Hi, a new one for you. A film crew that shoots one-take tours through shops, flats and workshops wants a small guarded camera quadcopter with 2-inch propellers. They fly it indoors and dry, between furniture and people. They run the machines themselves and pay for every repair, so one bump must not end the day. A propeller has to come off in the field with a single hex key. With similar crews I count on 100 a year.

It has to stay under 250 g ready to fly, because above that the paperwork changes. They already own four-cell packs: 14.8 V, 0.5 Ah, 29 x 58 x 18.5 mm, 58 g, with XT30 plugs. On one of those it should fly for 3.3 minutes at an average of 110 W, and full lift should be at least twice the weight. It carries a pilot's camera with a live picture out to 100 m, and the bare insides of a 4K action camera (board, lens, small display). That second camera may weigh 35 g once it's cased. Both cameras must tilt by hand from level to at least 20 degrees up, and the footage can't shake. No blade may touch a flat wall or a table. A guard should take a 100 N shove without staying bent, and beyond that it may bend but not splinter. Their carrying cases have slots 170 mm wide and 95 mm high, and length is free.

I'd like it to cost us under 400 euros to make, bought parts included. We're a small job shop. We can't cut carbon laminate, and our printer takes only rigid nylon.

**Design reasoning**

**What 250 grams has to carry**

The pack takes 58 g and the cased camera up to 35 g, which leaves 157 g for frame, drive and electronics. In a hover each rotor lifts 0.25 x 9.81 / 4 = 0.61 N, and twice the weight asks for 1.23 N. These loads are small. The heavy one is the 100 N shove on a guard, so the shove sizes the frame and the mass limit trims it.

**Blades between two flat levels**

The motors hang under an upper plate, and the 50 mm propellers turn between its rings and those of a lower plate 20 mm beneath. A single upper level would save most of the lower plate, but the blades reach more than 15 mm below it and would meet a table top. Standing the motors on the lower plate would put their spokes in the fast wash. Under the upper plate, the spokes lie in the slower intake and the deck stays clear.

The rings have a 53 mm bore and a 4.5 mm band. A blade tip runs 6 mm inside the outer edge, and a propeller passes down through the lower ring with 1.5 mm to spare all round. Rotors stand 58 mm apart fore and aft, which leaves 1.75 mm between each tip and the 4.5 mm post that joins the plates there.

**Pack on the deck, big camera on the nose**

Laying the 29 mm pack beside the 36 mm control board, between the rotors, would widen the craft from 152.6 to about 182 mm, and the case allows 170. Standing the camera on the pack gives 49.8 + 45.5 = 95.3 mm before any mount, and the case allows 95. So the board hangs under the deck, the pack lies on it and the camera stands ahead of the pack. The height is 79 mm upright and 83.3 mm at full tilt.

**Aluminium that bends**

Carbon laminate is out, and it would splinter anyway. The plates are 7075-T6, 3 mm above and 2.5 mm below. I estimate that an upper ring yields at about 125 N and a lower one at 150 N. In 6061-T6 the upper ring would yield at 125 x 240 / 500 = 60 N, which fails the shove.

Both undersides are pocketed to a 0.7 mm skin between 0.9 mm ribs. In the upper plate each square centimetre of pocket saves 0.23 cm³ x 2.81 = 0.65 g. The lower rings' free arcs, which the craft lands on, stay solid. Routing suits 100 sets a year: it needs no tooling, only inside corners of at least 1 mm radius. The ten posts are turned from 6061-T6 and tapped M2 at both ends.

**Lift, torque and current**

I buy 5,500 rpm/V outrunners, which give 60 / (2π x 5,500) = 1.74 mN·m per ampere. With the controller limited to 80% output, I expect 48,000 rpm, 7 A and 1.8 N per rotor. That takes 7 x 1.74 = 12 mN·m, the motor's peak. The hover at about 29,000 rpm needs (29/48)² x 12 = 4.4 mN·m, against 7 lasting. The propeller sits straight on the shaft, with no gearing. The XT30 plug bears 15 A lasting and 30 A peak, against 6 A in a hover and 25 A at the limit.

**One board, and wires that can't reach a blade**

Flight controller and four speed controllers share one 36 x 48 mm board on silicone grommets. Its screws end about 3 mm above the tips of the video transmitter's screws, so a second board with its parts has no room. Sockets and solder joints all lie on the open underside. Each motor's three wires are taped under a spoke, and one cable tie gathers the slack leads in the middle of the bay. Windows in the lower plate let in cooling air.

**Two tilting cameras, both on rubber**

The pilot's camera sits between two routed cheeks. Rubber inserts touch its flanks, and their friction holds the angle. A second screw on each side runs in an arc slot, which gives 0 to 30 degrees. The pivot lies 15 mm behind the rings' front, so at every tilt the lens stays at least 2.7 mm behind it and the tab of the lens guard 0.6 mm. With the pivot 4.5 mm further forward, both would meet a wall before the rings do. The camera's plug still ends ahead of the nose posts, and its lead runs between them.

The action camera gets a printed shell and lid. One lug on the lid is clamped flat against a printed mount by an M3 screw, from 0 to 25 degrees. The mount floats on four silicone dampers. I estimate that it rocks at about 90 Hz, so at the hover's 480 Hz it passes 1 / ((480/90)² - 1), or about 4% of the shake.

**Printed nylon at this volume**

Shell, lid, mount and rear holder are PA12. A mould at, say, 5,000 euros would add 50 euros to each craft in the first year, an eighth of the cost aim. Rigid nylon can't do the damping, so bought silicone does it, and threads sit in brass inserts or nuts. The rear holder slides on two posts and carries the antenna, the supply plug and both receiver aerials, which saves separate brackets. Landing pads and battery pad are self-adhesive foam cut by laser.

**Putting it together and mending it**

The upper plate is built first: cable bush, motors, board, solder joints, posts, then the rear holder and the cheeks. The lower plate brings transmitter and receiver. The control board's two signal plugs and the antenna's plug go in while it lies beside the open bay. Then it closes the frame with ten screws, and the transmitter's signal plug follows through the lower ring beside it. Pilot's camera, propellers, action camera and pack follow.

A propeller comes off downward after two M2 screws with one hex key. A bent lower plate costs ten screws, four foam pads and a new cable tie, and its two radio units move to the new plate. A new motor means three solder joints, because no plug small enough bears 7 A.

**Check against the brief**

- **Mass under 250 g:** to be tested. I estimate 240 g for the pieces, and wires, solder and the board's components bring it to about 247 g, without the bars that the blades still need. Every craft must be weighed.
- **Action camera under 35 g:** to be tested. Its bought units weigh 16.3 g, the drawn shell and lid about 15.5 g and their screws and inserts 1.4 g, together about 33 g. If the scales show more than 35 g, the lid has to be thinned.
- **3.3 minutes at 110 W:** to be tested. It takes 110 x 0.055 = 6.05 Wh, or 82% of the pack's 7.4 Wh, which leaves little reserve.
- **Lift of twice the weight:** to be tested. 4 x 1.8 / 2.42 is 3.0, and I expect 2.6 after losses at the frame.
- **Tilt of 20 degrees:** met, with 30 and 25.
- **Case:** met, 152.6 mm wide and 83.3 mm high at full tilt.
- **Blades off walls and tables:** met for flat walls and table tops, missed for thin table edges. An edge under 20 mm thick can slip between the levels at the front or rear and reach a blade, and so can a finger or a curtain. Thin metal bars between the levels must therefore close every open stretch of the rings, too tightly for a fingertip, and whatever they weigh beyond the 3 g left has to be saved elsewhere. The model after this text still lacks these bars and the changes to the antenna's foot and the battery plug below, and it can't go to the workshop until all of them are in.
- **100 N shove:** to be tested, with 125 N estimated for the weaker ring. That is an upper one, and once it is bent, motors, board and all else on the upper plate have to move to a new one.
- **Field propeller change:** met.
- **Live picture at 100 m:** to be tested, with a 400 mW transmitter.
- **Steady footage:** to be tested. I expect the rings to bounce at 450 to 500 Hz, close to the hover's 480 Hz, and the rubber and the gyro's filters have to absorb that. If they don't, the upper plate's spokes and ribs must be changed until the rings bounce well away from the hover's speed.
- **400 euros:** not costed. Routed sheet, printing without moulds and bought motors serve it, but all pieces and the hours of assembly must be priced before release.

There are four more weak spots. The antenna and the battery plug stick out behind the rings, and one bump could break either and end the day. The antenna has a flexible stem that folds aside, because a stiff one would take every knock at its root. But a wall met squarely still pinches it against its printed foot, which stands 5.4 mm behind the rings. The foot and the battery plug must move forward until the rings meet a wall before them, and the room left for this plug and the folded antenna has to be worked out. The rings keep only flat walls off the pilot's lens. A chair leg or a door edge that comes in between the front rings still strikes it first, so the crew should carry a spare camera, which goes in with one plug and four screws. That leaves the point open: either a bumper is added ahead of the lens, or the crew must be asked whether a spare will do. With the action camera upright the craft is nose-heavy by about 2 mm, so the pack is strapped 247 x 2 / 58, or about 8.5 mm, further aft.

design.py (build123d, millimetres) builds the pieces and their assembly, and ends with product, the parts list, where each made piece names the folder of its shop programs. Its other words: bodies: what moves as one, the first standing still; joins: how the copies of a body hold; joints: a tree, each at 0 in the pose drawn; holds_by: the pair that keeps a setting, or hand, or load; stops: copies that meet at the end of a range; cables: drawn only; order: each copy with the way it comes from, and how far; show: about six seconds of the product at work; in_place: wound, tied or threaded where it sits; yearly: how many are made in a year; spec: the ratings, loads, sizes and flows of such a product; drives: what moves each axis; balances: it walks, flies, swims or balances. Part 1 of 2:

FILE: design.py
"""2-inch cinewhoop FPV quadcopter: a pusher with two levels of flat guard rings. The nose points to -y, the craft's left to +x."""
import math

from build123d import *


# ---- Levels
FOOT_T = 2  # landing pads
LOWER_T, POST_L, TOP_T = 2.5, 20, 3
Z_FLOOR = FOOT_T + LOWER_T
Z_UNDER = Z_FLOOR + POST_L
Z_DECK = Z_UNDER + TOP_T

# ---- Plates
RIB, SKIN, POCKET_R = 0.9, 0.7, 1  # pockets in both undersides keep the craft under 250 g; a lower ring yields at 150 N, an upper one at 125
LAND_R, DECK_RIBS, LEAST_POCKET = 2.8, (-14, 21), 20  # left full round screws and across the deck, and in corners of fewer square millimetres
ROTOR_X, ROTOR_Y = 44, 29
RING_R, BORE_R = 31, 26.5
WEB_R = 22  # hollow of the web between the rings of one side
DECK_FRONT, DECK_REAR, DECK_HALF = -42.5, 47, 30
BOSS_R = 3.5  # the ring swells round each corner post
POST_REACH, POST_ANGLE = 29, 7
PAD_R, SPOKE_W = 7, 5.3
SPOKE_ANGLES = (POST_ANGLE, 167.5, 210)
SPOKE_FILLET, CORNER_FILLET, FORK_FILLET = 2.5, 4.5, 1.5
GUSSET_X, GUSSET_R, GUSSET_TIP = 19.3, 32.3, 27  # three-cornered window between the rings
INSIDE_R = 1  # smallest inside corner that the router leaves
NOSE_NOTCH = (18, 3)
M2_CLEAR, M3_CLEAR, M2_SINK = 2.2, 3.4, 4.5
MOTOR_PCD, MOTOR_HOLE = 9, 4.2  # motor face: four M2 on a 9 mm circle
TOP_WINDOWS = [(0, 0.5, 16, 11), (0, 25.5, 16, 15)]  # x, y, width, length: under the battery pad
LOWER_WINDOWS = [(0, -13, 12, 22), (0, 7, 16, 12), (0, 37.5, 13, 11)]  # cooling air
WINDOW_R = 3
LEAD_Y, LEAD_HOLE, BUSH_D, BUSH_RIM, BUSH_BORE = -22, 6.5, 9, 0.8, 4.5  # a rubber bush passes the action camera's lead and plug

# ---- Posts
POST_D, POST_CHAMFER, POST_THREAD, POST_DRILL = 4.5, 0.3, 6.5, 8
REAR_POST, NOSE_POST = (12.5, 38.5), (6.5, -32)  # the nose pair holds the plates shut on the cheeks' tabs
CORNER_POST = (ROTOR_X + POST_REACH * math.cos(math.radians(POST_ANGLE)), ROTOR_Y + POST_REACH * math.sin(math.radians(POST_ANGLE)))
SIDES = (-1, 1)
POSTS = [*((sx * CORNER_POST[0], sy * CORNER_POST[1]) for sx in SIDES for sy in SIDES), *((sx * x, y) for x, y in ((ROTOR_X, 0), REAR_POST, NOSE_POST) for sx in SIDES)]

# ---- Rotors: x, y and sense seen from above (1 anticlockwise); rear right, front right, rear left, front left
ROTORS = [(-ROTOR_X, ROTOR_Y, -1), (-ROTOR_X, -ROTOR_Y, 1), (ROTOR_X, ROTOR_Y, 1), (ROTOR_X, -ROTOR_Y, -1)]
MOTOR_D, MOTOR_H, MOTOR_EDGE = 16.5, 10.5, 1.5
BASE_T, BELL_GAP, BELL_END = 2.5, 0.3, 2
STATOR_D, STATOR_H, STATOR_Z, TEETH = 13, 3.5, 3.7, 9
TOOTH_W, YOKE_D, TIP_T, SLOT_W, COIL_T = 1.1, 6.6, 0.5, 1, 0.6
AIR_GAP, MAGNET_T, MAGNETS = 0.2, 0.9, 12
TUBE_D, TUBE_H, SHAFT_D, STUD_L = 5.2, 8, 1.5, 4
BEARING_D, BEARING_H, BEARING_Z = 4, 2, 1  # 681X ball bearing
CLIP_D, CLIP_T, GROOVE_D = 2.6, 0.3, 1.1
PROP_HOLES = 5  # T-mount: two M2, 5 apart, round a 1.5 shaft
PROP_D, PROP_PITCH, BLADES = 50, 61, 4
HUB_D, HUB_H = 10, 5
BLADE_ROWS = [(4.6, 3.6, 0.9), (8, 5.6, 0.9), (13, 7.6, 0.8), (18, 8.2, 0.7), (22, 6.8, 0.6), (PROP_D / 2 - 0.1, 3.4, 0.5)]  # radius, chord, thickness
BLADE_STEEPEST = 42

# ---- Flight camera and its cheeks; sizes along y and z count from the pivot
PIVOT_Y, PIVOT_Z, TILT = -45, Z_FLOOR + 7.5, 30  # so far aft that the lens stays behind the rings' front at every tilt
LOCK_R, ARC_SLOT = 6, 2.8  # the second screw runs in an arc slot
CAMERA_W, CAMERA_H, CAMERA_R = 19, 17.5, 4.5  # micro camera: 19 wide, M2 in each flank
CAMERA_FRONT, CAMERA_BACK, CAMERA_TAIL, TAIL_W = 2.5, 3, 6.5, 9
CAMERA_THREAD = 4.6
LENS_UP, LENS_D, LENS_L, GLASS_D, GLASS_T = 3, 17, 8.5, 12.5, 1
BEZEL_D, BEZEL_SUNK, BEAD_R, LENS_EDGE = 15, 0.5, 0.4, 0.7
LENS_TAB = (6, 1)
IMAGER, IMAGER_Y, APERTURE = (7.4, 0.8, 15), 1.5, 6  # sensor board
CHEEK_T, CHEEK_IN = 4, 9.7
CHEEK_NOSE, CHEEK_CHIN, CHEEK_R = -7.8, 1.2, 1.5
CHEEK_WAIST, CHEEK_HEEL, CHEEK_LEG = 10, 14, 2.5  # legs
TAB_Y, TAB_L, TAB_PLAY, TAB_SHORT = 10, 5, 0.2, 0.3
OVAL = (10.5, 14.5)
OVAL_AT, INSERT_PLAY = (0.6, 3.2), 0.1
INSERT_T, INSERT_SQUEEZE = 4, 0.4  # rubber sheet, and how far the washers press into it

# ---- Action camera; sizes count from the middle of its back, z forward
ACTION_W, ACTION_H, ACTION_D, ACTION_R, ACTION_EDGE = 63, 45.5, 11, 1.5, 0.6
ACTION_BACK, ACTION_Z = -37.6, Z_DECK + 6 + ACTION_H / 2
WALL, LID_T, LID_PLAY = 1.2, 3, 0.25
EYE = (17.3, 11)
HOOD_D, HOOD_BORE, HOOD_H = 21.6, 20, 3.7
BARREL_D, BARREL_L, DOME_D, DOME_H = 14, 5.3, 12.4, 1.3  # the lens stands 1.9 behind the hood's rim, which leaves it a view of 137 degrees
SENSOR_W, SENSOR_T, SENSOR_Z, SEAT_WALL, SEAT_DEEP = 14.4, 7, 6.2, 1, 2  # the sensor block's face lies on a seat in a square pocket
PANEL, PANEL_AT, PANEL_H = (30, 41), (-15.4, 0.6), 3.2
SCREEN, SCREEN_AT, SCREEN_T, SCREEN_SUNK = 26, (-15.4, 6), 1.6, 1
SCREEN_LEDGE = 2.5  # the display is glued on it
HUMPS = [(16.2, 10.25, 20.4, 20, 6.2), (-3.7, 10.25, 19.4, 20, 4.9)]  # x, y, width, height, depth: over the sensor and the power socket
LID_POCKETS = [(-12.5, -11, 21, 16), (21.5, -13.5, 13, 11), (-21.5, 6.5, 13, 15)]  # x, y, width, height: from inside, down to one wall, away from the lug
CASE_SCREWS = [(-27, -18.2), (11, -18.2), (-27, 18.2), (27, -3.5)]
CASE_BOSS, CARD_Z, CARD_T = 6, 4, 1
POWER_AT, POWER_WINDOW = (HUMPS[1][0], 9, -HUMPS[1][4]), (7, 5)  # mouth of the power socket
MEMORY, MEMORY_Y, RECORD_AT, RECORD_D = (14, 12, 1.6), -14, (-20, 8), 3.5  # microSD slot and record button
VENT, VENT_Z, VENTS_BELOW, VENTS_LEFT = (7, 2.4), 7.5, (-18, -9, 0, 22), (5, 14)
CARD_SLOT, FUNNEL = (11.6, 1.2), 0.7  # takes a microSD card, 11 x 0.76, and leads it into its socket
RIBBON_SOCKET, RIBBON_AT = (10, 4, 1.6), (EYE[0], -1)
CUSHION_W, CUSHION_T, CUSHION_Z = 12, 4, -3.6  # squeezed by 30%, the foam holds the lens on its seat with about 10 N
INSERT_D, INSERT_L = 3, 3  # heat-set insert M2
LEAD_IN = 0.3  # at the mouths of printed bores
NUT_PLAY = 0.1  # across the flats of the printed pockets that keep nuts from turning

# ---- Action camera mount
HINGE_BACK, HINGE_H, LEAN = 6.6, 10, 25
HINGE_Y, HINGE_Z = ACTION_BACK + HINGE_BACK, Z_DECK + HINGE_H
KNUCKLE_R, LUG_T, PILLAR_T, NUT_SUNK, HORN = 5.5, 6, 7, 3, (5, 13)
MOUNT_FRONT, MOUNT_REAR, MOUNT_T = -10.5, 12, ACTION_Z - ACTION_H / 2 - Z_DECK
MOUNT_SCREWS = [(sx * x, y) for x, y in ((15.8, -7.8), (13.5, 10)) for sx in SIDES]
EAR_D, EAR_WELL, EAR_T, ARM_W = 9, 7, 1.6, 6  # each ear is a cup, with a damper in its floor
BUFFER_D, BUFFER_T, BUFFER_WAIST, EYELET_D, EYELET_RIM = 6, 1.2, 4, 3, 0.3  # on them the camera rocks at about 90 Hz, a fifth of the rotors' speed
TROUGH_PLAY, HEAD_POCKET = 0.5, (5, 2)

# ---- Battery
PACK_W, PACK_L, PACK_H, PACK_Y, PACK_R, PACK_CHAMFER, PACK_BLEND = 29, 58, 18.5, 17.5, 3, 1.8, 1
MAT_W, MAT_L, MAT_T, MAT_Y, MAT_R = 30, 43.5, 3, 15, 2
STRAP_W, STRAP_T, STRAP_Y, STRAP_LAP = 12, 0.8, 10, 19
STRAP_SLOT = (2.4, STRAP_W + 2.4)
Z_PACK = Z_DECK + MAT_T

# ---- Rear holder, antenna and battery plug
SLEEVE_D, SLEEVE_PLAY, SLEEVE_SHORT = 7.5, 0.5, 0.3  # the sleeves guide the holder; two screws draw it up against the top plate
AERIAL_X, AERIAL_W, AERIAL_H, AERIAL_Z, AERIAL_BORE = 18.5, 4.5, 5, 8, 2.2
AERIAL_ROOT, AERIAL_END = 46, 59.5  # the tubes end inside the rings
AERIAL_BEND, AERIAL_SLANT = 52, 35  # the aerial comes in aslant from the inner side
RIB_H, RIB_T = 16, 2.5
BRIDGE_Y, BRIDGE_T, BRIDGE_H, HOLDER_SCREW_X = 43.5, 6, 5, 6.5
MAST_LEAN = 24  # above the level
CAP_Y, CAP_Z, CAP_D, CAP_L, CAP_WALL = 83.3, Z_DECK + 8.8, 16, 17.7, 0.8
STEM_D, STEM_L, STEM_SHOWN, COLLAR_D, COLLAR_L = 3.7, 36, 21, 5.5, 2
MAST_W, MAST_L, COAX_BORE = 6.5, 22, 3
SLIT, RELIEF, CLAMP_L, CLAMP_X, CLAMP_REACH, CLAMP_NUT_SUNK = 2, 1.2, 7, 5.2, 8.5, 1.2  # one screw shuts the slit mast on the stem
STEM_PLAY = 0.2  # in the guide behind the clamp; the clamp itself has the stem's size and springs open to take it
PATCH, PATCH_T, PATCH_Z = 10, 0.8, 9
XT30, XT30_PINS, XT30_FLANGE, XT30_HOLES = (5.2, 10.2), 5, (21, 2), 16.5  # XT30 plug
XT30_X, XT30_Y, XT30_Z = 5.5, 58, Z_FLOOR + 7.6  # the back of its flange; it faces aft, under the mast and behind the pack
XT30_H, XT30_GRIP, XT30_NOSE, XT30_CUP, XT30_PIN = 10, 6, 5.5, 3, 2
PANEL_T, PANEL_BAR, POCKET_PLAY = 4.5, 2, 0.25  # the wall that carries the plug

# ---- Control board: flight controller and four speed controllers
BOARD_W, BOARD_L, BOARD_T, BOARD_R, BOARD_Y = 36, 48, 1.2, 2, 8
STACK, STACK_HOLE = 25.5, 3  # 25.5 mm square board pattern
STUD_NUT_H, SQUEEZE = 1.6, 0.15  # a nut makes each board screw a stud; the lock nut squeezes the rubber
GROMMET_D, GROMMET_UP, GROMMET_DOWN = 4.5, 2.4, 0.8
Z_BOARD = Z_UNDER - STUD_NUT_H - GROMMET_UP - BOARD_T
PHASE_X, PHASE_Y, PHASE_HOLE = (7.3, 11.3, 15.3), 22.3, 0.9
SUPPLY_X, SUPPLY_Y, SUPPLY_HOLE = 2.4, 21.4, 1.7
SOCKETS = {"camera": (0, -20.8), "video": (-14.5, -4.6), "radio": (-14.5, 4.6)}
SOCKET_H, SOCKET_L, SOCKET_MOUTH, UPRIGHT_SHIFT = 2.9, 4.3, 2.6, 0.45  # JST SH, 1 mm pitch; all lie on the board's open underside
PLUG_NOSE, PLUG_T, PLUG_GRIP, PLUG_TIGHT = 3, 1.9, 2, 0.04

# ---- Video transmitter and receiver
VTX_Y, VTX_W, VTX_T, VTX_PATTERN, VTX_HOLE = -13, 26, 1, 20, 4  # 20 mm square board pattern
DAMPER_D, DAMPER_UP, DAMPER_FOOT, DAMPER_DOWN = 9, 1.5, 5.5, 0.8
SHIELD = (10.5, 15, 2.5)
RX, RX_Y = (18, 11, 3), 22

# ---- What keeps the leads out of the propellers
WIRE_D, TAPE_AT, TAPE_W, TAPE_T, TAPE_UP = 0.9, 15, 5, 0.2, 2.5  # tape under each spoke that carries a motor's wires; it starts TAPE_AT from the shaft
TIE_X, TIE_Y, TIE_Z, BUNDLE_D = -3, 8, 10, 4.2  # a cable tie gathers the slack in the middle of the bay, over a window of the lower plate
TIE_W, TIE_T, TIE_HEAD = 2.5, 1, (5, 4.7, 3.6)
SLACK_AT, SLACK_R, SLACK_LEAD = (1.3, -25.5, 18.5), 2.8, 3.2  # the one turn in the flight camera's lead, and how far it moves aside

# ---- Landing pads: one under each ring, beside its corner post
FOOT_R, FOOT_W, FOOT_ARC, FOOT_ANGLE = 28.25, 3, 35, 36

# ---- Screws
BUTTON = {2: (3.5, 1.2, 1.5), 3: (5.7, 1.65, 2)}  # head diameter, height, key
NUTS = {2: (4, 1.6, 2.2), 3: (5.5, 2.4, 4)}  # across flats, hexagon's height, height with the nylon ring
WASHERS = {2: (2.2, 5, 0.3), 3: (3.2, 7, 0.5)}  # bore, outside, thickness
SHORT, MIDDLE, LONG, DAMPER_SCREW, STACK_SCREW, HINGE_SCREW = 5, 7, 8, 10, 12, 16
NYLON_HEAD = 3.8  # DIN 965 M2

LOW = (Align.CENTER, Align.CENTER, Align.MIN)
HIGH = (Align.CENTER, Align.CENTER, Align.MAX)


def polar(radius, angle, about=(0, 0)):
    return (about[0] + radius * math.cos(math.radians(angle)), about[1] + radius * math.sin(math.radians(angle)))


def square(pitch, y=0):
    return [(sx * pitch / 2, y + sy * pitch / 2) for sx in SIDES for sy in SIDES]


MOTOR_SCREWS = [polar(MOTOR_PCD / 2, angle, (x, y)) for x, y, _ in ROTORS for angle in range(0, 360, 90)]
STACK_SCREWS = square(STACK, BOARD_Y)
VTX_SCREWS = square(VTX_PATTERN, VTX_Y)
DECK_SCREWS = [(x, HINGE_Y + y) for x, y in MOUNT_SCREWS]
HOLDER_SCREWS = [(sx * HOLDER_SCREW_X, BRIDGE_Y) for sx in SIDES]


# ================================================================ Frame
def guard_sketch():
    """What both plates share: four rings, the deck, the three-cornered windows and the cheeks' slots."""
    hub = (ROTOR_X, ROTOR_Y)
    swell = math.degrees(math.acos((RING_R - BOSS_R) / POST_REACH))
    web = math.degrees(math.asin(ROTOR_Y / (RING_R + WEB_R)))
    waist = (polar(RING_R + WEB_R, -web, hub)[0] - WEB_R, 0)
    before, after = POST_ANGLE - swell, POST_ANGLE + swell
    with BuildSketch() as gusset:
        with Locations((GUSSET_X, 0)):
            Rectangle(ROTOR_X - GUSSET_X, ROTOR_Y, align=(Align.MIN, Align.CENTER))
        with Locations(hub, (ROTOR_X, -ROTOR_Y)):
            Circle(GUSSET_R, mode=Mode.SUBTRACT)
        fillet(gusset.vertices(), INSIDE_R)
        mirror(about=Plane.YZ)
    with BuildSketch() as guard:
        with BuildLine():
            RadiusArc(waist, polar(RING_R, -web, hub), WEB_R)
            CenterArc(hub, RING_R, -web, before + web)
            Line(polar(RING_R, before, hub), polar(BOSS_R, before, CORNER_POST))
            CenterArc(CORNER_POST, BOSS_R, before, 2 * swell)
            Line(polar(BOSS_R, after, CORNER_POST), polar(RING_R, after, hub))
            CenterArc(hub, RING_R, after, 180 - after)
            Polyline(polar(RING_R, 180, hub), (0, ROTOR_Y), (0, 0), waist)
        make_face()
        mirror(about=Plane.XZ)
        mirror(about=Plane.YZ)
        with Locations((0, DECK_FRONT)):
            Rectangle(2 * DECK_HALF, DECK_REAR - DECK_FRONT, align=(Align.CENTER, Align.MIN))
        fillet([v for v in guard.vertices() if min(abs(v.Y - DECK_FRONT), abs(v.Y - DECK_REAR)) < 0.01], INSIDE_R)
        with Locations((0, DECK_FRONT)):
            RectangleRounded(NOSE_NOTCH[0], 2 * NOSE_NOTCH[1], CHEEK_R, mode=Mode.SUBTRACT)
        add(gusset.sketch, mode=Mode.SUBTRACT)
        with Locations(*[(sx * (CHEEK_IN + CHEEK_T / 2), PIVOT_Y + TAB_Y) for sx in SIDES]):
            Rectangle(CHEEK_T + TAB_PLAY, TAB_L + TAB_PLAY, mode=Mode.SUBTRACT)
            with GridLocations(CHEEK_T + TAB_PLAY - 1.3 * INSIDE_R, TAB_L + TAB_PLAY - 1.3 * INSIDE_R, 2, 2):
                Circle(INSIDE_R, mode=Mode.SUBTRACT)  # corner reliefs
    return guard.sketch


def spoke_windows():
    """The three openings of each upper ring."""
    with BuildSketch() as ring:
        Circle(BORE_R)
        Circle(PAD_R, mode=Mode.SUBTRACT)
        for angle in SPOKE_ANGLES:
            with Locations(Rot(Z=angle)):
                Rectangle(RING_R, SPOKE_W, align=(Align.MIN, Align.CENTER), mode=Mode.SUBTRACT)
        corners = [Vector(v) for v in ring.vertices()]
        for corner in corners:
            if corner.length > BORE_R - 0.01:
                radius = CORNER_FILLET if corner.X > 0 else SPOKE_FILLET
            else:
                radius = FORK_FILLET if corner.length > PAD_R + 0.01 else SPOKE_FILLET
            fillet(ring.vertices().sort_by_distance(corner)[0], radius)
    with BuildSketch() as windows:
        with Locations((ROTOR_X, ROTOR_Y)):
            add(ring.sketch)
        mirror(about=Plane.XZ)
        mirror(about=Plane.YZ)
    return windows.sketch


def top_plate_sketch():
    guard, windows = guard_sketch(), spoke_windows()
    with BuildSketch() as plate:
        add(guard)
        add(windows, mode=Mode.SUBTRACT)
        with GridLocations(2 * ROTOR_X, 2 * ROTOR_Y, 2, 2):
            Circle(MOTOR_HOLE / 2, mode=Mode.SUBTRACT)
        for x, y, width, length in TOP_WINDOWS:
            with Locations((x, y)):
                RectangleRounded(width, length, WINDOW_R, mode=Mode.SUBTRACT)
        with Locations((0, LEAD_Y)):
            Circle(LEAD_HOLE / 2, mode=Mode.SUBTRACT)
        with Locations(*[(sx * (PACK_W + STRAP_SLOT[0] - 0.2) / 2, STRAP_Y) for sx in SIDES]):
            RectangleRounded(*STRAP_SLOT, INSIDE_R, mode=Mode.SUBTRACT)
    return plate.sketch


def lower_plate_sketch():
    guard = guard_sketch()
    with BuildSketch() as plate:
        add(guard)
        with GridLocations(2 * ROTOR_X, 2 * ROTOR_Y, 2, 2):
            Circle(BORE_R, mode=Mode.SUBTRACT)
        for x, y, width, length in LOWER_WINDOWS:
            with Locations((x, y)):
                RectangleRounded(width, length, WINDOW_R, mode=Mode.SUBTRACT)
    return plate.sketch


def pocket_sketch(outline, lands):
    """Each half of the plate less the lands, a spine and a rib along each edge, as far as a cutter of POCKET_R gets."""
    face, reach = outline.face(), RIB + POCKET_R
    inner = offset(Face(face.outer_wire()), -reach)
    borders = [*(offset(Face(wire), reach) for wire in face.inner_wires()), *(offset(land, POCKET_R) for land in lands)]
    with BuildSketch() as centres:
        add(inner)
        add(borders, mode=Mode.SUBTRACT)
        split(bisect_by=Plane.YZ.offset(RIB / 2 + POCKET_R))
    cells = [offset(cell, POCKET_R) for cell in centres.faces() if cell.area > LEAST_POCKET]
    with BuildSketch() as pockets:
        add(cells)
        mirror(about=Plane.YZ)
    return pockets.sketch


def top_pocket_sketch():
    with BuildSketch() as lands:
        with Locations(*POSTS, *STACK_SCREWS, *DECK_SCREWS, *HOLDER_SCREWS, (GUSSET_TIP, 0)):
            Circle(LAND_R)
        with Locations(REAR_POST):
            Rectangle(LAND_R, DECK_REAR - REAR_POST[1], align=(Align.MAX, Align.MIN))
        with GridLocations(2 * ROTOR_X, 2 * ROTOR_Y, 2, 2):
            Circle(MOTOR_D / 2)
        with Locations(*[(0, y) for y in DECK_RIBS]):
            Rectangle(2 * (GUSSET_X + LAND_R), RIB)
    return pocket_sketch(top_plate_sketch(), lands.faces())


def lower_pocket_sketch():
    """The free arcs, which the craft lands on, stay solid."""
    with BuildSketch() as lands:
        with Locations(*POSTS, *VTX_SCREWS, (GUSSET_TIP, 0)):
            Circle(LAND_R)
        with Locations((0, REAR_POST[1]), (0, VTX_Y + VTX_PATTERN / 2)):
            Rectangle(2 * (GUSSET_X + LAND_R), RIB)
        with Locations(*[(GUSSET_X + RING_R, sy * (CORNER_POST[1] + RING_R / 2)) for sy in SIDES]):
            Rectangle(2 * RING_R, RING_R)
    return pocket_sketch(lower_plate_sketch(), lands.faces())


def make_top_plate():
    outline, pockets = top_plate_sketch(), top_pocket_sketch()
    with BuildPart() as plate:
        extrude(outline, amount=TOP_T, dir=(0, 0, 1))
        extrude(pockets, amount=TOP_T - SKIN, dir=(0, 0, 1), mode=Mode.SUBTRACT)
        with Locations(*POSTS, *MOTOR_SCREWS, *HOLDER_SCREWS):
            Hole(M2_CLEAR / 2)
        with Locations(*DECK_SCREWS):
            Hole(1)  # tapped M2
        with Locations(*[(x, y, TOP_T) for x, y in STACK_SCREWS]):
            CounterSinkHole(M2_CLEAR / 2, M2_SINK / 2, counter_sink_angle=90)
    return plate.part


def make_lower_plate():
    outline, pockets = lower_plate_sketch(), lower_pocket_sketch()
    with BuildPart() as plate:
        extrude(outline, amount=LOWER_T, dir=(0, 0, 1))
        extrude(pockets, amount=LOWER_T - SKIN, dir=(0, 0, 1), mode=Mode.SUBTRACT)
        with Locations(*POSTS):
            Hole(M2_CLEAR / 2)
        with Locations(*[Pos(x, y) * Rot(X=180) for x, y in VTX_SCREWS]):
            CounterSinkHole(M2_CLEAR / 2, M2_SINK / 2, counter_sink_angle=90)
    return plate.part


def make_post():
    with BuildPart() as post:
        Cylinder(POST_D / 2, POST_L, align=LOW)
        chamfer(post.edges().filter_by(GeomType.CIRCLE), POST_CHAMFER)
        with Locations(Pos(Z=POST_L), Rot(X=180)):
            Hole(1, POST_THREAD)
            Hole(0.8, POST_DRILL)
    return post.part


def cheek_sketch():
    """x runs aft from the camera's pivot, y up."""
    low, high = Z_FLOOR - PIVOT_Z, Z_UNDER - PIVOT_Z
    chin = DECK_FRONT - PIVOT_Y
    with BuildSketch() as cheek:
        Polygon((CHEEK_NOSE, low + CHEEK_CHIN), (chin - 3, low + CHEEK_CHIN), (chin, low), (CHEEK_HEEL, low), (CHEEK_HEEL, high), (CHEEK_NOSE, high), align=None)
        fillet([v for v in cheek.vertices() if v.X < chin - 1], CHEEK_R)
        with Locations((CHEEK_WAIST, (low + high) / 2)):
            RectangleRounded(CHEEK_HEEL, POST_L - 2 * CHEEK_LEG, SPOKE_FILLET, align=(Align.MIN, Align.CENTER), mode=Mode.SUBTRACT)
        with Locations((TAB_Y, high)):
            Rectangle(TAB_L, TOP_T - TAB_SHORT, align=(Align.CENTER, Align.MIN))
        with Locations((TAB_Y, low)):
            Rectangle(TAB_L, LOWER_T - TAB_SHORT, align=(Align.CENTER, Align.MAX))
        with Locations(*[(TAB_Y + sx * (TAB_L / 2 + 0.65 * INSIDE_R), y) for sx in SIDES for y in (low - 0.65 * INSIDE_R, high + 0.65 * INSIDE_R)]):
            Circle(INSIDE_R, mode=Mode.SUBTRACT)  # corner reliefs
        with Locations(OVAL_AT):
            SlotOverall(OVAL[1], OVAL[0], rotation=90, mode=Mode.SUBTRACT)
    return cheek.sketch


def make_cheek():
    outline = cheek_sketch()
    with BuildPart() as cheek:
        extrude(outline, amount=CHEEK_T, dir=(0, 0, 1))
    return cheek.part


def cheek_insert_sketch():
    with BuildLine() as swing:
        CenterArc((0, 0), LOCK_R, 90, -TILT)
    with BuildSketch() as insert:
        with Locations(OVAL_AT):
            SlotOverall(OVAL[1] - 2 * INSERT_PLAY, OVAL[0] - 2 * INSERT_PLAY, rotation=90)
        SlotArc(swing.line.edge(), ARC_SLOT, mode=Mode.SUBTRACT)
    return insert.sketch


def make_cheek_insert():
    """Rubber, which stands proud inside the cheek: the camera touches nothing hard of the frame."""
    outline = cheek_insert_sketch()
    with BuildPart() as insert:
        extrude(outline, amount=INSERT_T, dir=(0, 0, 1))
        Hole(M2_CLEAR / 2)
    return insert.part


def landing_pad_sketch():
    """Origin on the ring's axis."""
    with BuildLine() as middle:
        CenterArc((0, 0), FOOT_R, -FOOT_ARC / 2, FOOT_ARC)
    with BuildSketch() as pad:
        SlotArc(middle.line.edge(), FOOT_W)
    return pad.sketch


def make_landing_pad():
    outline = landing_pad_sketch()
    with BuildPart() as pad:
        extrude(outline, amount=FOOT_T, dir=(0, 0, 1))
    return pad.part


def battery_pad_sketch():
    with BuildSketch() as pad:
        RectangleRounded(MAT_W, MAT_L, MAT_R)
        with Locations(*[(sx * (PACK_W / 2 + MAT_R), STRAP_Y - MAT_Y) for sx in SIDES]):
            RectangleRounded(2 * MAT_R, STRAP_SLOT[1], 0.5, mode=Mode.SUBTRACT)  # the strap passes
    return pad.sketch


def make_battery_pad():
    outline = battery_pad_sketch()
    with BuildPart() as pad:
        extrude(outline, amount=MAT_T)
    return pad.part


# The antenna's frame: origin in the middle of the cap's foot, z along the stem.
MAST = Plane((0, CAP_Y, CAP_Z), x_dir=(1, 0, 0), z_dir=(0, *polar(1, MAST_LEAN)))


def make_rear_holder():
    """Slides onto the rear posts and carries antenna, supply plug and both aerials. Its origin lies on the lower plate, under the deck's middle."""
    mast = Plane(MAST.origin - (0, 0, Z_FLOOR), MAST.x_dir, MAST.z_dir).offset(-STEM_SHOWN)
    panel = Plane((XT30_X, XT30_Y, XT30_Z - Z_FLOOR), x_dir=(0, 0, 1), z_dir=(0, 1, 0))
    clamp = Location(mast) * Pos(CLAMP_X, MAST_W / 2, -CLAMP_L / 2) * Rot(X=-90)
    sleeves = [(sx * REAR_POST[0], REAR_POST[1]) for sx in SIDES]
    bay = (XT30[0] + 2 * POCKET_PLAY, XT30[1] + 2 * POCKET_PLAY)
    with BuildPart() as holder:
        with BuildSketch(mast):
            RectangleRounded(MAST_W, MAST_W, 0.8)
        extrude(amount=-MAST_L)
        with BuildSketch(mast):  # ears of the clamp
            RectangleRounded(CLAMP_REACH, MAST_W, 0.8, align=(Align.MIN, Align.CENTER))
        extrude(amount=-CLAMP_L)
        with Locations(*[(x, y, POST_L) for x, y in sleeves]):
            Cylinder(SLEEVE_D / 2, POST_L - SLEEVE_SHORT, align=HIGH)
        with BuildSketch(Plane.XY.offset(POST_L)):
            with Locations((0, BRIDGE_Y)):
                RectangleRounded(2 * REAR_POST[0] + SLEEVE_D / 2, BRIDGE_T, 1)
        extrude(amount=-BRIDGE_H)
        for sx in SIDES:
            with BuildSketch(Plane.XZ.offset(-AERIAL_ROOT + RIB_T / 2)):
                with Locations((sx * AERIAL_X, AERIAL_Z)):
                    RectangleRounded(AERIAL_W, AERIAL_H, 0.5)
            extrude(amount=AERIAL_ROOT - RIB_T / 2 - AERIAL_END)
            with BuildSketch(Plane.XY.offset(AERIAL_Z - AERIAL_H / 2)):
                with BuildLine(mode=Mode.PRIVATE) as rib:
                    Line((sx * REAR_POST[0], REAR_POST[1]), (sx * AERIAL_X, AERIAL_ROOT + 0.5))
                SlotArc(rib.line.edge(), RIB_T)
            extrude(amount=RIB_H - AERIAL_Z + AERIAL_H / 2, dir=(0, 0, 1))
        with BuildSketch(panel):  # wall of the supply plug, from the left tube to a web under the mast
            with Locations((-INSERT_D, AERIAL_X - XT30_X - AERIAL_BORE / 2)):
                Rectangle(INSERT_D + bay[0] / 2 + PANEL_BAR, AERIAL_X - XT30_X - AERIAL_BORE / 2 + XT30_HOLES / 2 + INSERT_D, align=(Align.MIN, Align.MAX))
            with Locations((0, -XT30_X - MAST_W / 2 + 0.8)):
                Rectangle(POST_L + Z_FLOOR - XT30_Z - MAST_W / 2, RIB_T, align=(Align.MIN, Align.MIN))
            with Locations((bay[0] / 2, 0)):
                Rectangle(2 * bay[0], bay[1], align=(Align.MAX, Align.CENTER), mode=Mode.SUBTRACT)  # the plug is laid in from below
        extrude(amount=-PANEL_T)
        with Locations(*[Location(panel) * Pos(Y=sx * XT30_HOLES / 2) for sx in SIDES]):
            CounterSinkHole(INSERT_D / 2, INSERT_D / 2 + LEAD_IN, PANEL_T, 90)
        with Locations(*[(x, y, POST_L) for x, y in HOLDER_SCREWS]):
            CounterSinkHole(INSERT_D / 2, INSERT_D / 2 + LEAD_IN, BRIDGE_H, 90)
        with Locations(*[(x, y, POST_L) for x, y in sleeves]):
            CounterSinkHole((POST_D + SLEEVE_PLAY) / 2, (POST_D + SLEEVE_PLAY) / 2 + LEAD_IN, counter_sink_angle=90)
        with Locations(mast):
            CounterSinkHole(STEM_D / 2, (STEM_D + STEM_PLAY) / 2 + LEAD_IN, CLAMP_L, 90)
            Hole(COAX_BORE / 2, MAST_L + BRIDGE_T)
            Box(CLAMP_REACH, SLIT, CLAMP_L, align=(Align.MIN, Align.CENTER, Align.MAX), mode=Mode.SUBTRACT)
        with Locations(mast.offset(-CLAMP_L)):
            Cylinder((STEM_D + STEM_PLAY) / 2, STEM_L - STEM_SHOWN - CLAMP_L, align=HIGH, mode=Mode.SUBTRACT)  # guides the stem
            Box(CLAMP_REACH, MAST_W, RELIEF, align=(Align.MIN, Align.CENTER, Align.MAX), mode=Mode.SUBTRACT)  # frees the ears
        with Locations(clamp):
            Hole(M2_CLEAR / 2 + 0.1, MAST_W)
        with BuildSketch(clamp):
            RegularPolygon((NUTS[2][0] + NUT_PLAY) / 2, 6, major_radius=False, rotation=90)
        extrude(amount=-CLAMP_NUT_SUNK, mode=Mode.SUBTRACT)
        for sx in SIDES:
            with Locations(Plane((sx * AERIAL_X, AERIAL_END, AERIAL_Z), z_dir=(0, 1, 0))):
                Hole(AERIAL_BORE / 2 - 0.05, AERIAL_END - AERIAL_BEND + 0.5)
            with Locations(Plane((sx * AERIAL_X, AERIAL_BEND, AERIAL_Z), z_dir=polar(1, 90 - sx * AERIAL_SLANT))):
                Cylinder(AERIAL_BORE / 2 - 0.2, 1.2 * AERIAL_W, align=HIGH, mode=Mode.SUBTRACT)
    return holder.part


# ================================================================ Motor: origin on its mounting face, z toward the propeller
MAGNET_IN = STATOR_D / 2 + AIR_GAP


def make_motor_base():
    with BuildPart() as base:
        Cylinder(MOTOR_D / 2, BASE_T, align=LOW)
        fillet(base.edges().sort_by(Axis.Z)[0], MOTOR_EDGE)
        Cylinder(TUBE_D / 2, TUBE_H, align=LOW)
        with PolarLocations(MOTOR_PCD / 2, 4):
            Hole(1)
        with PolarLocations(MOTOR_PCD / 2 + 0.3, 4, 45):
            Hole(1.2)  # cooling air
        Hole(BEARING_D / 2 - 0.4)
        Cylinder(BEARING_D / 2, BEARING_Z + BEARING_H, align=LOW, mode=Mode.SUBTRACT)
        with Locations((0, 0, TUBE_H)):
            Cylinder(BEARING_D / 2, BEARING_H, align=HIGH, mode=Mode.SUBTRACT)
    return base.part


def make_motor_stator():
    with BuildPart() as stator:
        with BuildSketch(Plane.XY.offset(STATOR_Z)):
            Circle(STATOR_D / 2)
            Circle(STATOR_D / 2 - TIP_T, mode=Mode.SUBTRACT)
            with PolarLocations(STATOR_D / 2, TEETH, 180 / TEETH):
                Rectangle(4 * TIP_T, SLOT_W, mode=Mode.SUBTRACT)
            with PolarLocations(0, TEETH):
                Rectangle(STATOR_D / 2 - TIP_T / 2, TOOTH_W, align=(Align.MIN, Align.CENTER))
            Circle(YOKE_D / 2)
            Circle(TUBE_D / 2, mode=Mode.SUBTRACT)
        extrude(amount=STATOR_H)
    return stator.part


def make_motor_winding():
    """Nine coils and the ring of wire that links them."""
    start, end = YOKE_D / 2 + 0.2, STATOR_D / 2 - TIP_T - 0.2
    with BuildPart() as coil:
        with BuildSketch(Plane.YZ.offset(start)):
            with Locations((0, STATOR_Z + STATOR_H / 2)):
                RectangleRounded(TOOTH_W + 2 * COIL_T, STATOR_H + 2 * COIL_T, COIL_T)
                Rectangle(TOOTH_W, STATOR_H, mode=Mode.SUBTRACT)
        extrude(amount=end - start)
    with BuildPart() as winding:
        with BuildSketch(Plane.XY.offset(STATOR_Z - COIL_T / 2)):
            Circle(start + 0.4)
            Circle(start - 0.4, mode=Mode.SUBTRACT)
        extrude(amount=-COIL_T)
        with PolarLocations(0, TEETH):
            add(coil.part)
    return winding.part


def make_motor_bearing():
    with BuildPart() as bearing:
        Cylinder(BEARING_D / 2, BEARING_H, align=LOW)
        Hole(SHAFT_D / 2 + 0.02)
        with BuildSketch(Plane.XY, Plane.XY.offset(BEARING_H)):
            Circle(BEARING_D / 2 - 0.3)
            Circle(SHAFT_D / 2 + 0.3, mode=Mode.SUBTRACT)
        extrude(amount=0.1, both=True, mode=Mode.SUBTRACT)  # shields
    return bearing.part


def make_motor_bell():
    with BuildPart() as bell:
        with Locations((0, 0, MOTOR_H)):
            Cylinder(MOTOR_D / 2, MOTOR_H - BASE_T - BELL_GAP, align=HIGH)
        fillet(bell.edges().sort_by(Axis.Z)[-1], MOTOR_EDGE)
        Cylinder(MAGNET_IN + MAGNET_T, MOTOR_H - BELL_END, align=LOW, mode=Mode.SUBTRACT)
        with Locations((0, 0, TUBE_H + 0.05)):
            Cylinder(SHAFT_D / 2 + 0.3, BELL_END, align=LOW)  # bears on the inner ring
        Hole(SHAFT_D / 2)
        with PolarLocations(PROP_HOLES / 2, 2):
            Hole(1)
        with BuildSketch(Plane.XY.offset(MOTOR_H)):
            with PolarLocations(HUB_D / 2 + 0.7, 6, 30):
                SlotOverall(3.6, 1.4, rotation=90)  # cooling air
        extrude(amount=-BELL_END, mode=Mode.SUBTRACT)
    return bell.part


def make_motor_magnets():
    """Twelve magnets in their bed of glue."""
    with BuildPart() as magnets:
        with BuildSketch(Plane.XY.offset(STATOR_Z - 0.25)):
            Circle(MAGNET_IN + MAGNET_T)
            Circle(MAGNET_IN, mode=Mode.SUBTRACT)
            with PolarLocations(MAGNET_IN, MAGNETS):
                Rectangle(2 * MAGNET_T - 0.4, 0.6, mode=Mode.SUBTRACT)
        extrude(amount=STATOR_H + 0.5)
    return magnets.part


def make_motor_shaft():
    with BuildPart() as shaft:
        Cylinder(SHAFT_D / 2, MOTOR_H + STUD_L, align=LOW)
        chamfer(shaft.edges().filter_by(GeomType.CIRCLE), 0.2)
        with BuildSketch(Plane.XY.offset(BEARING_Z - 0.05)):
            Circle(SHAFT_D)
            Circle(GROOVE_D / 2, mode=Mode.SUBTRACT)
        extrude(amount=-CLIP_T, mode=Mode.SUBTRACT)
    return shaft.part


def make_motor_clip():
    with BuildPart() as clip:
        with BuildSketch(Plane.XY.offset(BEARING_Z - 0.05)):
            Circle(CLIP_D / 2)
            Circle(GROOVE_D / 2, mode=Mode.SUBTRACT)
            Rectangle(CLIP_D, GROOVE_D - 0.2, align=(Align.MIN, Align.CENTER), mode=Mode.SUBTRACT)
        extrude(amount=-CLIP_T)
    return clip.part


def make_propeller(sense):
    """Origin on the face that bears on the bell, which is above it. It blows downward; the leading edge is the higher one."""
    with BuildPart() as blade:
        for radius, chord, thick in BLADE_ROWS:
            angle = min(math.degrees(math.atan(PROP_PITCH / (2 * math.pi * radius))), BLADE_STEEPEST)
            middle = (0, -HUB_H / 2 - 0.3)
            ends = polar(-chord / 2, sense * angle, middle), polar(chord / 2, sense * angle, middle)
            with BuildSketch(Plane.YZ.offset(radius)):
                with BuildLine():
                    SagittaArc(*ends, 0.7 * thick)
                    SagittaArc(*ends, -0.3 * thick)
                make_face()
        loft()
    with BuildPart() as propeller:
        Cylinder(HUB_D / 2, HUB_H, align=HIGH, rotation=(0, 0, 45))
        with PolarLocations(0, BLADES):
            add(blade.part)
        Hole(SHAFT_D / 2)
        with PolarLocations(PROP_HOLES / 2, 2):
            Hole(M2_CLEAR / 2)
    return propeller.part


# ================================================================ JST SH plugs: origin in the socket's mouth, z out of it, x along the poles
def nose_sketch(poles, more=0):
    with BuildSketch() as nose:
        Rectangle(poles + 0.8 + more, PLUG_T + more)
        chamfer(nose.vertices().group_by(Axis.Y)[-1], 0.5)  # keys the plug
    return nose.sketch


def make_plug(poles):
    nose = nose_sketch(poles, PLUG_TIGHT)
    with BuildPart() as plug:
        Box(poles + 2, SOCKET_H - 0.1, PLUG_GRIP, align=LOW)
        extrude(nose, amount=PLUG_NOSE, dir=(0, 0, -1))
    return plug.part


def make_socket(poles):
    nose = nose_sketch(poles)
    with BuildPart() as body:
        Box(poles + 2, SOCKET_H, SOCKET_L, align=HIGH)
        extrude(nose, amount=PLUG_NOSE, dir=(0, 0, -1), mode=Mode.SUBTRACT)
    return body.part


# The mouths of the bought units' sockets, each in its unit's own frame.
CAMERA_MOUTH = Location(Plane((0, CAMERA_TAIL, LENS_UP), x_dir=(1, 0, 0), z_dir=(0, 1, 0)))
POWER_MOUTH = Pos(POWER_AT) * Rot(X=180)
VTX_MOUTH = Location(Plane((VTX_W / 2 - 1.4, 0, VTX_T + SOCKET_H / 2), x_dir=(0, 1, 0), z_dir=(1, 0, 0)))


# ================================================================ Flight camera: origin on its pivot
def make_camera_housing():
    with BuildPart() as housing:
        with BuildSketch(Plane.XZ.offset(CAMERA_FRONT)):
            with Locations((0, LENS_UP)):
                RectangleRounded(CAMERA_W, CAMERA_H, CAMERA_R)
        extrude(amount=-CAMERA_FRONT - CAMERA_BACK)
        with BuildSketch(Plane.XZ):
            with Locations((0, LENS_UP)):
                RectangleRounded(TAIL_W, CAMERA_H - 0.2, 0.8)
        extrude(amount=-CAMERA_TAIL)
        with Locations(*[Plane((sx * CAMERA_W / 2, 0, z), z_dir=(sx, 0, 0)) for sx in SIDES for z in (0, LOCK_R)]):
            Hole(1, CAMERA_THREAD)
        with Locations((0, (CAMERA_TAIL - CAMERA_FRONT) / 2, LENS_UP)):
            Box(IMAGER[0], CAMERA_FRONT + CAMERA_TAIL - 2, IMAGER[2], mode=Mode.SUBTRACT)
        with Locations(Plane((0, -CAMERA_FRONT, LENS_UP), z_dir=(0, -1, 0))):
            Hole(APERTURE / 2, CAMERA_FRONT)
        with Locations(CAMERA_MOUTH):
            Box(5.2, SOCKET_H + 0.2, SOCKET_L, align=HIGH, mode=Mode.SUBTRACT)  # the socket shows behind
    return housing.part


def make_camera_board():
    """The image sensor in front, the lead's socket behind."""
    outlet = make_socket(3)
    with BuildPart() as board:
        with Locations((0, IMAGER_Y, LENS_UP)):
            Box(*IMAGER)
            Box(APERTURE, 1.2, APERTURE, align=(Align.CENTER, Align.MAX, Align.CENTER))
            Box(5, CAMERA_TAIL - IMAGER_Y - SOCKET_L, SOCKET_H, align=(Align.CENTER, Align.MIN, Align.CENTER))
        with Locations(CAMERA_MOUTH):
            add(outlet)
    return board.part


def make_camera_lens():
    front = CAMERA_FRONT + LENS_L
    with BuildPart() as lens:
        with Locations(Plane((0, -CAMERA_FRONT, LENS_UP), z_dir=(0, -1, 0))):
            Cylinder(LENS_D / 2, LENS_L, align=LOW)
        fillet(lens.edges().filter_by(GeomType.CIRCLE).sort_by(Axis.Y)[0], LENS_EDGE)
        with BuildSketch(Plane.XY.offset(LENS_UP - LENS_D / 2 + 0.5)):  # pull tab of the lens guard
            with Locations((0, 0.5 - front)):
                Circle(LENS_TAB[0] / 2)
                Circle(LENS_TAB[0] / 2 - LENS_TAB[1], mode=Mode.SUBTRACT)
        extrude(amount=LENS_TAB[1])
        with Locations(Plane((0, -front, LENS_UP), z_dir=(0, -1, 0))):
            CounterBoreHole(GLASS_D / 2, BEZEL_D / 2, BEZEL_SUNK, GLASS_T + 2 * BEZEL_SUNK)
        with Locations(Plane((0, BEZEL_SUNK - front, LENS_UP), z_dir=(0, -1, 0))):
            Torus((GLASS_D + BEZEL_D) / 4 - 0.1, BEAD_R)  # ring that keeps the glass
    return lens.part


def make_camera_glass():
    with BuildPart() as glass:
        with Locations(Plane((0, 2 * BEZEL_SUNK - CAMERA_FRONT - LENS_L, LENS_UP), z_dir=(0, -1, 0))):
            Cylinder(GLASS_D / 2, GLASS_T, align=HIGH)
    return glass.part


# ================================================================ Action camera: shell and lid round a stripped camera
ROOM = (ACTION_W - 2 * WALL, ACTION_H - 2 * WALL)
KNUCKLE = (HINGE_Z - ACTION_Z, -HINGE_BACK)
SCREEN_Z = ACTION_D + PANEL_H - SCREEN_SUNK - SCREEN_T


def make_action_shell():
    inside, pocket = ACTION_D - WALL, SENSOR_W + 2 * LID_PLAY
    slot = Plane((ACTION_W / 2, MEMORY_Y, CARD_Z + CARD_T + MEMORY[2] / 2), x_dir=(0, 1, 0), z_dir=(1, 0, 0))
    with BuildPart() as shell:
        with BuildSketch():
            RectangleRounded(ACTION_W, ACTION_H, ACTION_R)
        extrude(amount=ACTION_D)
        fillet(shell.edges().group_by(Axis.Z)[-1], ACTION_EDGE)
        with BuildSketch(Plane.XY.offset(ACTION_D)):
            with Locations(PANEL_AT):
                RectangleRounded(*PANEL, 1)
        extrude(amount=PANEL_H)
        fillet(shell.edges().group_by(Axis.Z)[-1], 0.4)
        with Locations((*EYE, ACTION_D)):
            Cylinder(HOOD_D / 2, HOOD_H, align=LOW)
        with BuildSketch():
            RectangleRounded(*ROOM, 0.5)
        extrude(amount=inside, mode=Mode.SUBTRACT)
        with Locations((*EYE, inside)):
            Box(pocket + 2 * SEAT_WALL, pocket + 2 * SEAT_WALL, inside - SENSOR_Z + SEAT_DEEP, align=HIGH)  # seat of the lens
        with Locations((*EYE, SENSOR_Z)):
            Box(pocket, pocket, SEAT_DEEP, align=HIGH, mode=Mode.SUBTRACT)
        with Locations((*EYE, ACTION_D + HOOD_H)):
            CounterBoreHole(BARREL_D / 2 + LID_PLAY - 0.05, HOOD_BORE / 2, HOOD_H, ACTION_D + HOOD_H - SENSOR_Z)
        with Locations((*SCREEN_AT, SCREEN_Z)):
            Box(SCREEN, SCREEN, PANEL_H, align=LOW, mode=Mode.SUBTRACT)
            Box(SCREEN - 2 * SCREEN_LEDGE, SCREEN - 2 * SCREEN_LEDGE, 2 * PANEL_H, mode=Mode.SUBTRACT)  # the display's ribbon passes
        with Locations((PANEL_AT[0] + 3, -13.5, inside)):
            Box(PANEL[0] - 10, 9, PANEL_H, align=LOW, mode=Mode.SUBTRACT)  # the panel is hollow below the display
        with Locations(*[(x, y, CARD_Z + CARD_T) for x, y in CASE_SCREWS]):
            Cylinder(CASE_BOSS / 2 + 0.5, inside - CARD_Z - CARD_T, align=LOW)
        with Locations(*[Pos(x, y, CARD_Z + CARD_T) * Rot(X=180) for x, y in CASE_SCREWS]):
            CounterSinkHole(INSERT_D / 2, INSERT_D / 2 + LEAD_IN, INSERT_L + 1.2, 90)
        with BuildSketch(Plane.XZ.offset(ACTION_H / 2)):
            with Locations(*[(x, VENT_Z) for x in VENTS_BELOW]):
                SlotOverall(*VENT)
        with BuildSketch(Plane.YZ.offset(ACTION_W / 2)):
            with Locations(*[(y, VENT_Z) for y in VENTS_LEFT]):
                SlotOverall(*VENT)
        with BuildSketch(slot):
            Rectangle(*CARD_SLOT)
        extrude(amount=-WALL, mode=Mode.SUBTRACT)
        with BuildSketch(slot.offset(-FUNNEL)):
            Rectangle(*CARD_SLOT)
        extrude(amount=FUNNEL, taper=-55, mode=Mode.SUBTRACT)
    return shell.part


def make_action_lid():
    """It carries the whole camera: its lug runs up as a rib to the humps."""
    foot, hump = LID_PLAY - ROOM[1] / 2, HUMPS[1][1] - HUMPS[1][3] / 2 + WALL
    with BuildPart() as lid:
        with BuildSketch():
            RectangleRounded(ROOM[0] - 2 * LID_PLAY, ROOM[1] - 2 * LID_PLAY, 0.5)
        extrude(amount=LID_T)
        for x, y, width, height, depth in HUMPS:
            with BuildSketch():
                with Locations((x, y)):
                    RectangleRounded(width, height, 1.2)
            extrude(amount=-depth)
            with Locations((x, y, LID_T)):
                Box(width - 2 * WALL, height - 2 * WALL, depth + LID_T - WALL, align=HIGH, mode=Mode.SUBTRACT)
        with BuildSketch(Plane.XY.offset(LID_T)):
            for x, y, width, height in LID_POCKETS:
                with Locations((x, y)):
                    RectangleRounded(width, height, 2)
        extrude(amount=WALL - LID_T, mode=Mode.SUBTRACT)
        with Locations((*EYE, CUSHION_Z)):
            Box(CUSHION_W, CUSHION_W, CUSHION_Z + HUMPS[0][4] - WALL, align=HIGH)  # carries the lens's cushion
        with Locations(POWER_AT):
            Box(*POWER_WINDOW, WALL, align=LOW, mode=Mode.SUBTRACT)
        with Locations((*RIBBON_AT, CARD_Z)):
            Box(RIBBON_SOCKET[0] + 1, RIBBON_SOCKET[1] + 2, RIBBON_SOCKET[2] + 0.5, align=HIGH, mode=Mode.SUBTRACT)
        with Locations(RECORD_AT):
            Hole(RECORD_D / 2 + 1.25)
        with Locations(*[(x, y, LID_T) for x, y in CASE_SCREWS]):
            Cylinder(CASE_BOSS / 2 - 0.5, CARD_Z - LID_T, align=LOW)
            Hole(M2_CLEAR / 2 + 0.1)
        with BuildSketch(Plane.YZ):  # hinge lug
            with Locations(KNUCKLE):
                Circle(KNUCKLE_R)
            Polygon((foot, 0), polar(KNUCKLE_R - 0.1, 150, KNUCKLE), polar(KNUCKLE_R - 0.1, -70, KNUCKLE), (hump, 0.4 - HUMPS[1][4]), (hump, 0), align=None)
            with Locations(KNUCKLE):
                Circle(M3_CLEAR / 2, mode=Mode.SUBTRACT)
        extrude(amount=LUG_T)
    return lid.part

def make_action_board():
    """The stripped camera's main board, with its shield, card slot, record button and the sockets for ribbon and power."""
    inlet = make_socket(2)
    with BuildPart() as board:
        with BuildSketch(Plane.XY.offset(CARD_Z)):
            RectangleRounded(ROOM[0] - 1, ROOM[1] - 1, 2)
            with Locations((EYE[0] + 4, EYE[1] + 4)):
                RectangleRounded(SENSOR_W + 12, SENSOR_W + 12, 1, mode=Mode.SUBTRACT)
            with Locations(*CASE_SCREWS):
                Circle(M2_CLEAR / 2 + 0.1, mode=Mode.SUBTRACT)
        extrude(amount=CARD_T)
        with Locations((-9, 0, CARD_Z + CARD_T)):
            Box(24, 26, 2, align=LOW)
        with Locations(((ROOM[0] - 1 - MEMORY[0]) / 2, MEMORY_Y, CARD_Z + CARD_T)):
            Box(*MEMORY, align=LOW)
        with Locations(((ROOM[0] - MEMORY[0]) / 2, MEMORY_Y, CARD_Z + CARD_T + MEMORY[2] / 2)):
            Box(MEMORY[0], CARD_SLOT[0] - 0.2, CARD_SLOT[1], mode=Mode.SUBTRACT)
        with Locations((*RIBBON_AT, CARD_Z)):
            Box(*RIBBON_SOCKET, align=HIGH)
        with Locations(RECORD_AT):
            Cylinder(RECORD_D / 2, CARD_Z, align=LOW)
        with Locations((POWER_AT[0], HUMPS[1][1] + 1, CARD_Z)):
            Box(12, 10, CARD_Z - POWER_AT[2] - SOCKET_L, align=HIGH)
        with Locations(POWER_MOUTH):
            add(inlet)
    return board.part


def make_action_lens():
    """Origin on the sensor block's face."""
    with BuildPart() as lens:
        with BuildSketch(Plane.XZ):
            with BuildLine():
                Polyline((0, BARREL_L + DOME_H), (0, 0), (BARREL_D / 2, 0), (BARREL_D / 2, BARREL_L - 0.4), (BARREL_D / 2 - 0.4, BARREL_L), (DOME_D / 2, BARREL_L))
                TangentArc((0, BARREL_L + DOME_H), (DOME_D / 2, BARREL_L), tangent=(1, 0))
            make_face()
        revolve(axis=Axis.Z)
        Box(SENSOR_W, SENSOR_W, SENSOR_T, align=HIGH)
    return lens.part


def lens_cushion_sketch():
    with BuildSketch() as cushion:
        RectangleRounded(CUSHION_W, CUSHION_W, 1)
    return cushion.sketch


def make_lens_cushion():
    outline = lens_cushion_sketch()
    with BuildPart() as cushion:
        extrude(outline, amount=CUSHION_T)
    return cushion.part


def make_action_display():
    with BuildPart() as display:
        with Locations((*SCREEN_AT, SCREEN_Z)):
            Box(SCREEN - 0.4, SCREEN - 0.4, SCREEN_T, align=LOW)
    return display.part


def make_action_mount():
    """Origin on the deck, under the hinge; it floats on four dampers. The screw clamps the lid's lug flat against the pillar, so no gap has to close."""
    axis = (0, HINGE_H)
    rest = polar(HINGE_BACK, 180 - LEAN, axis)  # the lid meets the horn at full lean
    low, tip = (polar(reach, 90 - LEAN, rest) for reach in HORN)
    with BuildPart() as mount:
        with BuildSketch(Plane.XY.offset(BUFFER_T)):
            with Locations((0, MOUNT_FRONT)):
                RectangleRounded(2 * PILLAR_T, MOUNT_REAR - MOUNT_FRONT, 1, align=(Align.CENTER, Align.MIN))
            for x, y in MOUNT_SCREWS:
                with Locations((x, y)):
                    Circle(EAR_D / 2)
                with Locations((x / 2, y - math.copysign(1, y))):
                    Rectangle(abs(x), ARM_W)
        extrude(amount=MOUNT_T - BUFFER_T)  # the camera stands on its front when level
        with BuildSketch(Plane.YZ):  # trough for the lug
            with Locations(axis):
                Circle(KNUCKLE_R + TROUGH_PLAY)
        extrude(amount=PILLAR_T, mode=Mode.SUBTRACT)
        with BuildSketch(Plane.YZ):
            Polygon((-KNUCKLE_R, MOUNT_T), (MOUNT_REAR - 1, MOUNT_T), polar(3, -LEAN, tip), tip, low, (-KNUCKLE_R, HINGE_H + 1.5), align=None)
            with Locations(axis):
                Circle(M3_CLEAR / 2, mode=Mode.SUBTRACT)
        extrude(amount=-PILLAR_T)
        with BuildSketch():
            with Locations((0, MOUNT_REAR)):
                RectangleRounded(LEAD_HOLE, 2 * (MOUNT_REAR - KNUCKLE_R - 1), 2)
        extrude(amount=tip[1], mode=Mode.SUBTRACT)
        with BuildSketch(Plane.YZ.offset(-PILLAR_T)):
            with Locations(axis):
                RegularPolygon((NUTS[3][0] + NUT_PLAY) / 2, 6, major_radius=False)
        extrude(amount=NUT_SUNK, mode=Mode.SUBTRACT)
        with Locations(*[(sx * NOSE_POST[0], NOSE_POST[1] - HINGE_Y) for sx in SIDES]):
            Cylinder(HEAD_POCKET[0] / 2, HEAD_POCKET[1], align=LOW, mode=Mode.SUBTRACT)
        with Locations((0, LEAD_Y - HINGE_Y)):
            Cylinder(BUSH_D / 2 + TROUGH_PLAY, HEAD_POCKET[1], align=LOW, mode=Mode.SUBTRACT)
        with Locations(*[(x, y, MOUNT_T) for x, y in MOUNT_SCREWS]):
            CounterBoreHole(BUFFER_WAIST / 2, EAR_WELL / 2, MOUNT_T - BUFFER_T - EAR_T)
    return mount.part


# ================================================================ Electrics
def make_control_board():
    with BuildPart() as board:
        with BuildSketch():
            RectangleRounded(BOARD_W, BOARD_L, BOARD_R)
            with Locations(*square(STACK)):
                Circle(STACK_HOLE / 2, mode=Mode.SUBTRACT)
            with Locations(*[(sx * SUPPLY_X, SUPPLY_Y) for sx in SIDES]):
                Circle(SUPPLY_HOLE / 2, mode=Mode.SUBTRACT)
            with Locations(*[(sx * x, sy * PHASE_Y) for x in PHASE_X for sx in SIDES for sy in SIDES]):
                Circle(PHASE_HOLE / 2, mode=Mode.SUBTRACT)
        extrude(amount=BOARD_T)
    return board.part


def make_grommet(up_d, up, waist_d, waist, down_d, down, bore=2):
    """At its free length, from the fitted heights; origin under the board that it holds."""
    with BuildPart() as grommet:
        Cylinder(down_d / 2, down / (1 - SQUEEZE), align=HIGH)
        Cylinder(waist_d / 2, waist, align=LOW)
        with Locations((0, 0, waist)):
            Cylinder(up_d / 2, up / (1 - SQUEEZE), align=LOW)
        ends = grommet.edges().filter_by(GeomType.CIRCLE).sort_by(Axis.Z)
        chamfer([ends[0], ends[-1]], 0.3)
        Hole(bore / 2)
    return grommet.part


def make_eyelet():
    """The screw draws it down on the deck, so that the rubber is squeezed by a set amount. Origin on its foot."""
    high = 2 * BUFFER_T + EAR_T
    with BuildPart() as eyelet:
        Cylinder(EYELET_D / 2, high, align=LOW)
        with Locations((0, 0, high)):
            Cylinder(BUFFER_D / 2, EYELET_RIM, align=LOW)
        Hole(M2_CLEAR / 2)
    return eyelet.part


def make_video_transmitter():
    inlet = make_socket(4)
    with BuildPart() as vtx:
        with BuildSketch():
            RectangleRounded(VTX_W, VTX_W, (VTX_W - VTX_PATTERN) / 2)
            with Locations(*square(VTX_PATTERN)):
                Circle(VTX_HOLE / 2, mode=Mode.SUBTRACT)
        extrude(amount=VTX_T)
        with Locations((0, -2, VTX_T)):
            Box(*SHIELD, align=LOW)
        with Locations((2, VTX_W / 2 - 2.5, VTX_T)):
            Cylinder(1, 2, align=LOW)  # U.FL socket
        with Locations(VTX_MOUTH):
            add(inlet)
    return vtx.part


def make_receiver():
    with BuildPart() as receiver:
        Box(*RX, align=LOW)
        fillet(receiver.edges().filter_by(Axis.Y), 1)
    return receiver.part


def make_antenna_cap():
    with BuildPart() as cap:
        Cylinder(CAP_D / 2, CAP_L, align=LOW)
        fillet(cap.edges().filter_by(GeomType.CIRCLE), 0.5)
        with Locations((0, 0, CAP_WALL)):
            Cylinder(CAP_D / 2 - CAP_WALL, CAP_L - 2 * CAP_WALL, align=LOW, mode=Mode.SUBTRACT)
        Cylinder(STEM_D / 2, CAP_WALL, align=LOW, mode=Mode.SUBTRACT)
    return cap.part


def make_antenna_stem():
    with BuildPart() as stem:
        Cylinder(COLLAR_D / 2, COLLAR_L, align=HIGH)
        fillet(stem.edges().sort_by(Axis.Z)[0], 0.8)
        Cylinder(STEM_D / 2, STEM_L, align=HIGH)
        chamfer(stem.edges().sort_by(Axis.Z)[0], 0.3)
        Cylinder(STEM_D / 2, PATCH_Z, align=LOW)
    return stem.part


def make_antenna_element():
    with BuildPart() as element:
        with Locations((0, 0, PATCH_Z)):
            Box(PATCH, PATCH, PATCH_T, align=LOW)
            Box(0.65 * PATCH, 0.65 * PATCH, PATCH_T + 0.1, align=LOW)
    return element.part


def make_battery():
    with BuildPart() as pack:
        with BuildSketch():
            RectangleRounded(PACK_W, PACK_L, PACK_R)
        extrude(amount=PACK_H)
        chamfer(pack.edges().group_by(Axis.Z)[-1], PACK_CHAMFER)
        fillet([edge for level in pack.edges().filter_by(Plane.XY).group_by(Axis.Z)[-2:] for edge in level], PACK_BLEND)
    return pack.part


def make_strap():
    """Round the pack and the deck; origin on the deck's underside."""
    height = Z_PACK + PACK_H - Z_UNDER
    with BuildPart() as strap:
        with BuildSketch(Plane.XZ) as band:
            Rectangle(PACK_W, height, align=(Align.CENTER, Align.MIN))
            chamfer(band.vertices().group_by(Axis.Y)[-1], PACK_CHAMFER)
            inner = band.sketch
            offset(amount=STRAP_T)
            with Locations((PACK_W / 2 + STRAP_T, height - PACK_CHAMFER - STRAP_LAP / 2)):
                Rectangle(2 * STRAP_T, STRAP_LAP)  # hook and loop
            add(inner, mode=Mode.SUBTRACT)
        extrude(amount=STRAP_W / 2, both=True)
    return strap.part


def make_wire_tape():
    """Under three wires and up both flanks of a spoke; origin on the spoke's underside, x along it."""
    low, half = -WIRE_D - 0.1, SPOKE_W / 2
    with BuildPart() as tape:
        with BuildSketch(Plane.YZ) as section:
            Polygon((-half, TOP_T), (-half, 0), (1.5 * low, low), (-1.5 * low, low), (half, 0), (half, TOP_T), align=None)
            inner = section.sketch_local
            offset(amount=TAPE_T)
            add(inner, mode=Mode.SUBTRACT)
            with Locations((0, TAPE_UP)):
                Rectangle(2 * SPOKE_W, TOP_T, align=(Align.CENTER, Align.MIN), mode=Mode.SUBTRACT)
        extrude(amount=TAPE_W)
    return tape.part
